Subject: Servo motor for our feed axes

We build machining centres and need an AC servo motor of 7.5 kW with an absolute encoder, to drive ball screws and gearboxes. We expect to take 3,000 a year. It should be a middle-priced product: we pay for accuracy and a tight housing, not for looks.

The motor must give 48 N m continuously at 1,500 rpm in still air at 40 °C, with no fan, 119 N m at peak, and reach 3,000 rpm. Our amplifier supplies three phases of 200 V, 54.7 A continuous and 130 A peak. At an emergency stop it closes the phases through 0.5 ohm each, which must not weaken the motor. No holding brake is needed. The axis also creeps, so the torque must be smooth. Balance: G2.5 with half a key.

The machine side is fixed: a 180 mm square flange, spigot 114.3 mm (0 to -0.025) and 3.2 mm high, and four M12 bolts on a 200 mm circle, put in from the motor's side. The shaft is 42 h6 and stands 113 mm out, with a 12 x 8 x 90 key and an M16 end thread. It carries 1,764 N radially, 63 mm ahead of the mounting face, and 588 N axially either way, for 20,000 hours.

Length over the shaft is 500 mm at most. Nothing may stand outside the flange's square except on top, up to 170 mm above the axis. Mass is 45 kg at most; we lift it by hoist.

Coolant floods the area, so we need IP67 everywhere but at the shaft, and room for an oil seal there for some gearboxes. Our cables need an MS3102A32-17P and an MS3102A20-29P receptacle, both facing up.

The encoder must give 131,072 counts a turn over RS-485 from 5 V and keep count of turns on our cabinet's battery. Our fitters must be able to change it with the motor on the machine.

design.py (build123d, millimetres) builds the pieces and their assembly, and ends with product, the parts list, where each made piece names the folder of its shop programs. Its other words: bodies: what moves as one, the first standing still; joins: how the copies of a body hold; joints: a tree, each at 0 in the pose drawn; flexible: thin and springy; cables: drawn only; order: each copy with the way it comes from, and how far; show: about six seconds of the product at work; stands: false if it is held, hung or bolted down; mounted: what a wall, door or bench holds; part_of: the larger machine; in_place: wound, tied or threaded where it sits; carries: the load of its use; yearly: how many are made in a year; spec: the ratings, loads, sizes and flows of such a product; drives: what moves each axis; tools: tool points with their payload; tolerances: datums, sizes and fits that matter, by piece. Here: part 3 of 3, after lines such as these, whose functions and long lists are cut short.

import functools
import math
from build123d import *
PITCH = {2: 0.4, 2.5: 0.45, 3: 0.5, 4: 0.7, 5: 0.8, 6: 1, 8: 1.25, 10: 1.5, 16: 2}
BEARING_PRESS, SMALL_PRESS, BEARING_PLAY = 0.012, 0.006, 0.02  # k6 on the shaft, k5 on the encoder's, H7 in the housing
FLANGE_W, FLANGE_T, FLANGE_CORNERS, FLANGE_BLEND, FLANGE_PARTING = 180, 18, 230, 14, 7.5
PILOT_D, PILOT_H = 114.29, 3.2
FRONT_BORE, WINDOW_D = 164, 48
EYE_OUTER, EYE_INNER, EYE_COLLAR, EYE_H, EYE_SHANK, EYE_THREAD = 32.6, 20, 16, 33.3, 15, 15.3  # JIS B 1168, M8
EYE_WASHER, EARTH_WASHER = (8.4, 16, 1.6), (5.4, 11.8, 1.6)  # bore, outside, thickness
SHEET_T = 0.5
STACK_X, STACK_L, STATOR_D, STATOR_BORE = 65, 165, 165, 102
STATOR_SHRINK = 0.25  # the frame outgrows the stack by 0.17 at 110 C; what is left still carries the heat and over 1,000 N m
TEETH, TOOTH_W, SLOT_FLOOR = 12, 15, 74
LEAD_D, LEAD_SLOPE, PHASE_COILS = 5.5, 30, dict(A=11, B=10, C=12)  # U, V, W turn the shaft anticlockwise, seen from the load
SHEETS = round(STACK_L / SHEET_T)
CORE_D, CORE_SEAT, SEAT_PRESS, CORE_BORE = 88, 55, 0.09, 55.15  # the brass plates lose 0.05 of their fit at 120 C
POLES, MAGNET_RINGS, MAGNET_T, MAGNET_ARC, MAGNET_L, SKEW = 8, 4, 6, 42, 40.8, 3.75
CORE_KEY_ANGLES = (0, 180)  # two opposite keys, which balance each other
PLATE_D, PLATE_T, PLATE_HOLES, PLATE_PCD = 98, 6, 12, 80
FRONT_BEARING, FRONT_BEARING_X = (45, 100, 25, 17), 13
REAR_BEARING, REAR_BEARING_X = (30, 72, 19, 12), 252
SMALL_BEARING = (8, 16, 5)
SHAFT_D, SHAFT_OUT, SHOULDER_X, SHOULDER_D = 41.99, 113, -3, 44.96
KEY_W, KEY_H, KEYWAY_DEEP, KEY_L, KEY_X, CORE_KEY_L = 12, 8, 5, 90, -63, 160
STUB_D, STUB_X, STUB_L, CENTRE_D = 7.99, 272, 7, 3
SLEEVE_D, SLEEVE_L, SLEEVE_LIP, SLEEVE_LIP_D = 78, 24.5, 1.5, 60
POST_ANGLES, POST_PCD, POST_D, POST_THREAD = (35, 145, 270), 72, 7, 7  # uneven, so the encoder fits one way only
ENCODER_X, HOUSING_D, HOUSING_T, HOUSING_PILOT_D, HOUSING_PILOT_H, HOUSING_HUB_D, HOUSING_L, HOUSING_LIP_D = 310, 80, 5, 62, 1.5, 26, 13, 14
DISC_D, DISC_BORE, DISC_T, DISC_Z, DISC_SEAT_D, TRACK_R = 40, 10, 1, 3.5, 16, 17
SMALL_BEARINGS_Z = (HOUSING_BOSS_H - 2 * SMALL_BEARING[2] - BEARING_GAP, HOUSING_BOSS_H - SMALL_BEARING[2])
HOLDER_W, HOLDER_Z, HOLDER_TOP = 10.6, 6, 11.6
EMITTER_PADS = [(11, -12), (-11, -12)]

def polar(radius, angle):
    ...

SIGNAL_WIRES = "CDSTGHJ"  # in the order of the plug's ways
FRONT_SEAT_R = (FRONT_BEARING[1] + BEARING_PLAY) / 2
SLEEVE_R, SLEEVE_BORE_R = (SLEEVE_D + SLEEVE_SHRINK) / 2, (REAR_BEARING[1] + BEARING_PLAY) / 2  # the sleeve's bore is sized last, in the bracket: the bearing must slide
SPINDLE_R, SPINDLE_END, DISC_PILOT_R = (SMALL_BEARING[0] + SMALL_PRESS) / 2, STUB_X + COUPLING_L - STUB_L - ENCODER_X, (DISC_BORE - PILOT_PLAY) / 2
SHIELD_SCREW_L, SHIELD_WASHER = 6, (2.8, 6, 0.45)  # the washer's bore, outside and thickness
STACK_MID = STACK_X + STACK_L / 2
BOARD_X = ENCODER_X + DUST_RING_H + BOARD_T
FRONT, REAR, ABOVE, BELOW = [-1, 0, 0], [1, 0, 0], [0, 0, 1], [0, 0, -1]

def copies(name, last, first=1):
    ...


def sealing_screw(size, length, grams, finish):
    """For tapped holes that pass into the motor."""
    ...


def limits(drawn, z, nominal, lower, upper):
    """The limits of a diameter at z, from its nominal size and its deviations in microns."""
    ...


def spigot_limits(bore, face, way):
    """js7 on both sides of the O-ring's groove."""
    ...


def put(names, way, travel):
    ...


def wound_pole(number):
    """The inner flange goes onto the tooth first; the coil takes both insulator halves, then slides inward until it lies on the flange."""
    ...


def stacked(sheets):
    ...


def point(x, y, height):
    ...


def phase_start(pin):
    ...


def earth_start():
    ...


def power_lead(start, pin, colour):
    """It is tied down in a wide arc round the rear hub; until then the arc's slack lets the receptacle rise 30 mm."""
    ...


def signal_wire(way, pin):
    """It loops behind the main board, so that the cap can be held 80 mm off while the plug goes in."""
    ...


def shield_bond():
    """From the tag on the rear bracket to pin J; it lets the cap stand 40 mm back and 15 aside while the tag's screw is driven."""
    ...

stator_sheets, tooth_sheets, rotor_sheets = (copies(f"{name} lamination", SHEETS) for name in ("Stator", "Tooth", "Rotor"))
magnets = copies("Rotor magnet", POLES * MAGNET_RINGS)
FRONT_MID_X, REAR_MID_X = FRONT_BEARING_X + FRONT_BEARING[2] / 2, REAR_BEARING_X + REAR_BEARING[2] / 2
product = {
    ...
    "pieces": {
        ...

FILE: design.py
        "Header socket": {"bought": "pin socket 2x4, 1.27 mm pitch, 4.3 high", "material": "PA9T with gilt bronze", "finish": "black plastic", "grams": 0.2},
        "Board socket": {"bought": "JST GH socket SM07B-GHS-TB, 7 ways", "material": "PA9T with tinned brass", "finish": "#e8e2cf plastic", "grams": 0.3},
        "Lead plug": {"bought": "JST GH plug GHR-07V-S, 7 ways", "material": "PBT", "finish": "white plastic", "grams": 0.2},
        "Eye bolt": {"bought": "eye bolt JIS B1168 M8, 80 kg, zinc-plated", "material": "forged steel", "finish": "zinc steel", "grams": 33,
                     "threads": [{"male": True, "d": 8, "pitch": PITCH[8], "from": [0, 0, -EYE_SHANK], "to": [0, 0, 0]}]},
        "Eye bolt washer": {"bought": "ISO7089 M8"},
        "Hub set screw": {"bought": "ISO4026 M3x5"},
        "Bracket dowel": {"bought": "ISO2338 5x10"},
        "Pedestal dowel": {"bought": "ISO2338 3x8"},
        "Body screw": {"bought": "ISO4762 M10x30", "finish": "blackened steel"},
        "Retainer screw": {"bought": "ISO4762 M5x12"},
        "Cover screw": {"bought": "ISO4762 M4x8"},
        "Earth screw": {"bought": "hexagon screw M6x10 with captive spring washer, JIS B1187", "material": "steel", "finish": "zinc steel", "grams": 5.5,
                        "threads": [{"male": True, "d": 6, "pitch": PITCH[6], "from": [0, 0, -10], "to": [0, 0, -EARTH_WASHER[2]]}]},
        "Pedestal screw": sealing_screw(4, 45, 4.6, "blackened steel"),
        "Cap screw": {"bought": "ISO7045 M4x16", "finish": "blackened steel"},
        "Receptacle screw": sealing_screw(3, 8, 0.7, "zinc steel"),
        "Encoder screw": {"bought": "ISO7045 M3x14", "material": "stainless steel A2", "finish": "stainless steel"},  # they earth the housing and pass little heat
        "Shield screw": {"bought": "pan head screw M3x6 with captive toothed washer, JIS B1188", "material": "steel", "finish": "zinc steel", "grams": 0.7,
                         "threads": [{"male": True, "d": 3, "pitch": PITCH[3], "from": [0, 0, -SHIELD_SCREW_L], "to": [0, 0, -SHIELD_WASHER[2]]}]},
        "Board screw": {"bought": "ISO7045 M2.5x14"},
        "Detector screw": {"bought": "ISO7045 M2x5"},
    },
    "bodies": {
        "stator": ["Frame-1"],
        # the encoder's shaft turns with the rotor in bearings of its own, and the bellows flexes by their offset
        "rotor": ["Shaft-1", *rotor_sheets, *magnets, "Retaining band-1", *copies("Balance plate", 2), "Output key-1", *copies("Core key", 2), "Front bearing inner ring-1",
                  "Rear bearing inner ring-1", "Shaft circlip-1", "Bellows coupling-1", "Inner spacer-1", *copies("Encoder bearing inner ring", 2),
                  "Encoder shaft-1", "Code disc-1", "Turn magnet-1", *copies("Hub set screw", 4)],
    },
    "joins": [
        # the stacks are baked together by the sheets' bonding varnish; the yoke is shrunk onto the teeth, and the frame onto the yoke
        *[[a, b, "glue"] for stack in (stator_sheets, tooth_sheets, rotor_sheets) for a, b in zip(stack, stack[1:])],
        *[[sheet, "Frame-1", "press"] for sheet in stator_sheets],
        *[[teeth, yoke, "press"] for teeth, yoke in zip(tooth_sheets, stator_sheets)],
        *[[sheet, "Shaft-1", "glue"] for sheet in (rotor_sheets[0], rotor_sheets[SHEETS // 2], rotor_sheets[-1])],
        *[[name, "Potting resin-1", "glue"] for name in ("Frame-1", stator_sheets[0], stator_sheets[-1], *copies("Stator coil", TEETH), *copies("Tooth insulator", 2 * TEETH),
                                                         *copies("Coil flange", TEETH), *copies("Coil link", TEETH - 3), "Star link-1", *copies("Lead tie", 2))],
        # soldered laps on the stripped tails
        *[[f"Coil link-{k}", f"Stator coil-{k + step}", "solder"] for k in range(1, TEETH - 2) for step in (0, 3)],
        *[["Star link-1", name, "solder"] for name in copies("Stator coil", 3)],
        *[[name, rotor_sheets[int((k // POLES + 0.5) * SHEETS / MAGNET_RINGS)], "glue"] for k, name in enumerate(magnets)],
        *[["Retaining band-1", name, "glue"] for name in magnets],
        *[[name, "Shaft-1", "press"] for name in (*copies("Balance plate", 2), "Front bearing inner ring-1", "Rear bearing inner ring-1", *copies("Core key", 2), "Output key-1")],
        # the dowels are m6 in H7, drawn size on size
        *[[name, "Frame-1", "press"] for name in (*copies("Bracket dowel", 2), *copies("Pedestal dowel", 2))],
        ["Bearing sleeve-1", "Rear bracket-1", "press"],
        *[[name, "Encoder cap-1", "press"] for name in copies("Cap collar", 4)],
        *[[name, "Encoder shaft-1", "press"] for name in copies("Encoder bearing inner ring", 2)],
        # the outer rings' retaining compound sets while the wave washer holds them apart
        *[[name, "Encoder housing-1", "glue"] for name in copies("Encoder bearing outer ring", 2)],
        ["Code disc-1", "Encoder shaft-1", "glue"],
        ["Turn magnet-1", "Encoder shaft-1", "glue"],
        ["Emitter-1", "Dust ring-1", "glue"],
        ["Board header-1", "Detector board-1", "solder"],
        ["Header socket-1", "Main board-1", "solder"],
        ["Board socket-1", "Main board-1", "solder"],
        # both hold by their contact springs, the plug also by its latch
        ["Board header-1", "Header socket-1", "press"],
        ["Lead plug-1", "Board socket-1", "press"],
        ["Power dust cap-1", "Power receptacle-1", "press"],
        ["Signal dust cap-1", "Signal receptacle-1", "press"],
        ["Rating label-1", "Frame-1", "glue"],
    ],

    "tolerances": {
        "Shaft": {"datums": [[0, STUB_D, STUB_X], [0, (CORE_SEAT + SEAT_PRESS) / 2, STACK_MID]], "features": [
            limits(SHAFT_D, KEY_X, round(SHAFT_D), -16, 0),  # h6
            limits(FRONT_BEARING[0] + BEARING_PRESS, FRONT_MID_X, FRONT_BEARING[0], 2, 18),  # k6
            limits(CORE_SEAT + SEAT_PRESS, STACK_MID, CORE_SEAT, 87, 106),  # u6
            limits(REAR_BEARING[0] + BEARING_PRESS, REAR_MID_X, REAR_BEARING[0], 2, 15)]},  # k6
        "Encoder shaft": {"features": [limits(2 * SPINDLE_R, SMALL_BEARINGS_Z[1], SMALL_BEARING[0], 2, 7)]},  # within k5: the grip alone holds the preload
        "Balance plate": {"features": [limits(CORE_SEAT, PLATE_T / 2, CORE_SEAT, 0, 30)]},  # H7
        "Front bracket": {"features": [
            limits(PILOT_D, -PILOT_H / 2, round(PILOT_D, 1), -25, 0),
            limits(2 * FRONT_SEAT_R, FRONT_MID_X, FRONT_BEARING[1], 0, 35),  # H7
            *spigot_limits(FRONT_BORE, FLANGE_T, 1)]},
        "Rear bracket": {"features": spigot_limits(STATOR_D, 0, -1)},
        "Bearing sleeve": {"features": [
            limits(2 * SLEEVE_R, SLEEVE_L / 2, SLEEVE_D, 146, 176),  # x7
            limits(2 * SLEEVE_BORE_R, SLEEVE_L / 2, REAR_BEARING[1], 0, 30)]},  # H7
        "Stator lamination": {"features": [limits(STATOR_D + STATOR_SHRINK, SHEET_T / 2, STATOR_D, 210, 330)]},
    },
    "joints": [{"name": "shaft", "type": "hinge", "on": "stator", "moves": "rotor", "at": point(FRONT_BEARING_X + FRONT_BEARING[2] / 2, 0, 0), "axis": REAR}],
    "drives": [{"joint": "shaft", "by": ["Stator coil-1", "Rotor magnet-1"], "rated": 48, "peak": 119, "speed": 18000, "brake": False}],
    "tools": [{"on": "Shaft-1", "at": point(KEY_X, 0, 0), "payload_kg": 180}],
    # Power: three phases of 200 V from the amplifier, 54.7 A rated and 130 A peak, on pins A (U), B (V), C (W); 10 mm2 leads to coils 11, 10 and 12,
    #   links on through each phase's four coils to the star link. Pin D is earth, by a 10 mm2 lead to its own screw in the frame.
    # Encoder: 5 V, 0.15 A from the amplifier on H and G; 3.6 V, 5 uA from its backup battery on T and S, for the turn counter alone;
    #   RS-485 on C and D. Seven wires go to the main board's plug; the main board feeds the emitter by two wires and the detector board by the pin header.
    #   J is the shield and frame ground: a short 0.3 mm2 wire bonds it to its own screw in the rear bracket, and the board ties its 0 V to it by 10 nF and 1 Mohm.
    # Stop: the amplifier cuts the three phases and closes them through its braking resistors, 0.5 ohm each: from 3,000 rpm the crest is 220 A and 125 N m,
    #   and the magnets see 480 kA/m at most, under their knee of 600 at 150 C. Breaker, overload trip and battery are its own. The motor has no brake, fan or switch.
    "cables": [
        *[power_lead(phase_start(pin), pin, colour) for pin, colour in zip(PHASE_COILS, ("red", "white", "blue"))],
        power_lead(earth_start(), "D", "green"),
        *[signal_wire(way, pin) for way, pin in enumerate(SIGNAL_WIRES)],
        shield_bond(),
        *[{"d": 0.8, "finish": f"{colour} plastic", "through": [
            ["stator", point(ENCODER_X + HOLDER_TOP + 4, math.copysign(1.5, y), -TRACK_R), [0, math.copysign(1, y), 0]], ["stator", point(BOARD_X, y, z), FRONT]]}
          for (y, z), colour in zip(EMITTER_PADS, ("black", "red"))],
    ],
    "order": [
        {"put": ["Frame-1"]},
        {"group": "wound stator", "steps": [
            *stacked(tooth_sheets),
            *[step for number in range(1, TEETH + 1) for step in wound_pole(number)],
            {"group": "yoke", "steps": stacked(stator_sheets)},
            put("@yoke", FRONT, 190),  # at 150 C, over the insulators' ramps; the star stands on a mandrel in its bore
            put([*copies("Coil link", TEETH - 3), "Star link-1"], REAR, 20),  # the phase leads are soldered on with them
        ]},
        put("@wound stator", REAR, 250),  # into the frame at 150 C, which gives 0.25 of play
        put(copies("Lead tie", 2), REAR, 40),  # held open by the potting mould
        {"put": ["Potting resin-1"], "in_place": "poured"},
        put("Earth lug-1", ABOVE, 20),
        put("Earth screw-1", ABOVE, 25),
        put(copies("Pedestal dowel", 2), ABOVE, 15),
        put("Pedestal gasket-1", ABOVE, 15),
        put("Pedestal-1", ABOVE, 25),
        put("Power gasket-1", ABOVE, 15),
        put("Power receptacle-1", ABOVE, 30),  # soldered first; the leads are then drawn back and tied down through the frame's open end
        put(copies("Pedestal screw", 4), ABOVE, 75),
        put("Bracket dowel-1", FRONT, 15),
        put("Bracket dowel-2", REAR, 15),
        {"group": "rotor with front bracket", "steps": [
            {"put": ["Shaft-1"]},
            put("Balance plate-1", REAR, 235),
            *[put(name, [0, *polar(1, angle)], 40) for name, angle in zip(copies("Core key", 2), CORE_KEY_ANGLES)],
            {"group": "rotor core", "steps": stacked(rotor_sheets)},
            put("@rotor core", REAR, 230),
            put("Balance plate-2", REAR, 65),
            *[put(name, [0, *polar(1, k // POLES * SKEW + k * 360 / POLES + MAGNET_ARC / 2)], 30) for k, name in enumerate(magnets)],
            {"put": ["Retaining band-1"], "in_place": "wound"},
            put(["Rear bearing inner ring-1", "Rear bearing outer ring-1"], REAR, 35),
            put("Bellows coupling-1", REAR, 15),
            put("Hub set screw-1", [0, 1, 0], 10),
            put("Hub set screw-2", ABOVE, 10),
            {"group": "front end", "steps": [
                {"put": ["Front bracket-1"]},
                put(["Front bearing inner ring-1", "Front bearing outer ring-1"], REAR, 35),
                put("Bearing retainer-1", REAR, 15),
                put(copies("Retainer screw", 4), REAR, 20),
                put("Front O-ring-1", REAR, 35),
            ]},
            put("@front end", FRONT, 170),  # pressed on by a sleeve on the inner ring
            put("Shaft circlip-1", FRONT, 135),
            put("Front cover-1", FRONT, 130),
            put(copies("Cover screw", 4), FRONT, 20),
        ]},
        put("@rotor with front bracket", FRONT, 285),
        put(copies("Body screw", 4), FRONT, 50),
        {"group": "rear end", "steps": [
            {"put": ["Rear bracket-1"]},
            put("Bearing sleeve-1", FRONT, 35),  # chilled to -20 C, into the bracket at 150 C, which gives 0.1 of play; when cold, it is bored to size there
            put("Wave spring washer-1", FRONT, 35),
            put("Rear O-ring-1", FRONT, 35),
        ]},
        put("@rear end", REAR, 55),
        put(copies("Body screw", 8, 5), REAR, 50),
        {"group": "encoder", "steps": [
            {"put": ["Encoder housing-1"]},
            {"group": "spindle", "steps": [
                {"put": ["Encoder shaft-1"]},
                put(["Encoder bearing inner ring-2", "Encoder bearing outer ring-2"], FRONT, 30),
                put("Inner spacer-1", FRONT, 25),
                put("Encoder wave washer-1", FRONT, 25),
                put("Outer spacer-1", FRONT, 25),
                put(["Encoder bearing inner ring-1", "Encoder bearing outer ring-1"], FRONT, 20),
            ]},
            put("@spindle", REAR, 30),
            {"group": "detector", "steps": [{"put": ["Detector board-1"]}, put("Board header-1", REAR, 10)]},
            put("@detector", REAR, 15),
            put(copies("Detector screw", 2), REAR, 20),
            put("Code disc-1", REAR, 15),
            put("Turn magnet-1", REAR, 10),
            put("Dust ring-1", REAR, 20),
            {"group": "main board", "steps": [{"put": ["Main board-1"]}, put("Board socket-1", REAR, 10), put("Header socket-1", FRONT, 10)]},
            put("@main board", REAR, 15),
            put(copies("Board screw", 4), REAR, 25),
            put("Emitter-1", REAR, 15),
        ]},
        put("Encoder mount-1", REAR, 15),
        put("@encoder", REAR, 30),
        put(copies("Encoder screw", len(POST_ANGLES)), REAR, 35),
        put("Hub set screw-3", [0, 1, 0], 50),
        put("Hub set screw-4", ABOVE, 50),  # the poles' angle is then stored in the encoder
        put("Cap gasket-1", REAR, 45),
        put("Lead plug-1", ABOVE, 15),
        put("Shield tag-1", REAR, 45),  # soldered to its wire with the receptacle's harness
        put("Shield screw-1", REAR, 45),
        {"group": "cap", "steps": [
            {"put": ["Encoder cap-1"]},
            put(copies("Cap collar", 4), FRONT, 10),
            put("Signal gasket-1", ABOVE, 15),
            put("Signal receptacle-1", ABOVE, 25),
            put(copies("Receptacle screw", 4), ABOVE, 35),
        ]},
        put("@cap", REAR, 50),
        put(copies("Cap screw", 4), REAR, 55),
        put(copies("Eye bolt washer", 2), ABOVE, 10),
        put(copies("Eye bolt", 2), ABOVE, 25),
        put("Rating label-1", ABOVE, 10),
        put("Output key-1", [0, 1, 0], 20),
        put(["Power dust cap-1", "Signal dust cap-1"], ABOVE, 30),
    ],
    "show": [{"move": {"shaft": 90}, "seconds": 0.8}, {"move": {"shaft": 180}, "seconds": 0.8}, {"move": {"shaft": 1200}, "seconds": 2.4, "steady": True},
             {"move": {"shaft": 0}, "seconds": 2}],
    "carries": [{"on": ["Shaft-1"], "newtons": 1764}, {"on": ["Shaft-1"], "newtons": 588, "way": REAR}],
    "stands": False,
    "mounted": ["Front bracket-1"],
    "part_of": "feed axis of a machine tool",
    "spec": {"size": [447, 180, None], "grams": 40000, "volts": 200, "watts": 7500, "mates": [["Front bracket-1", "PCD 200"], ["Shaft-1", "M16"]],
             "loads": [{"joint": "shaft", "newton_metres": 119}]},
}
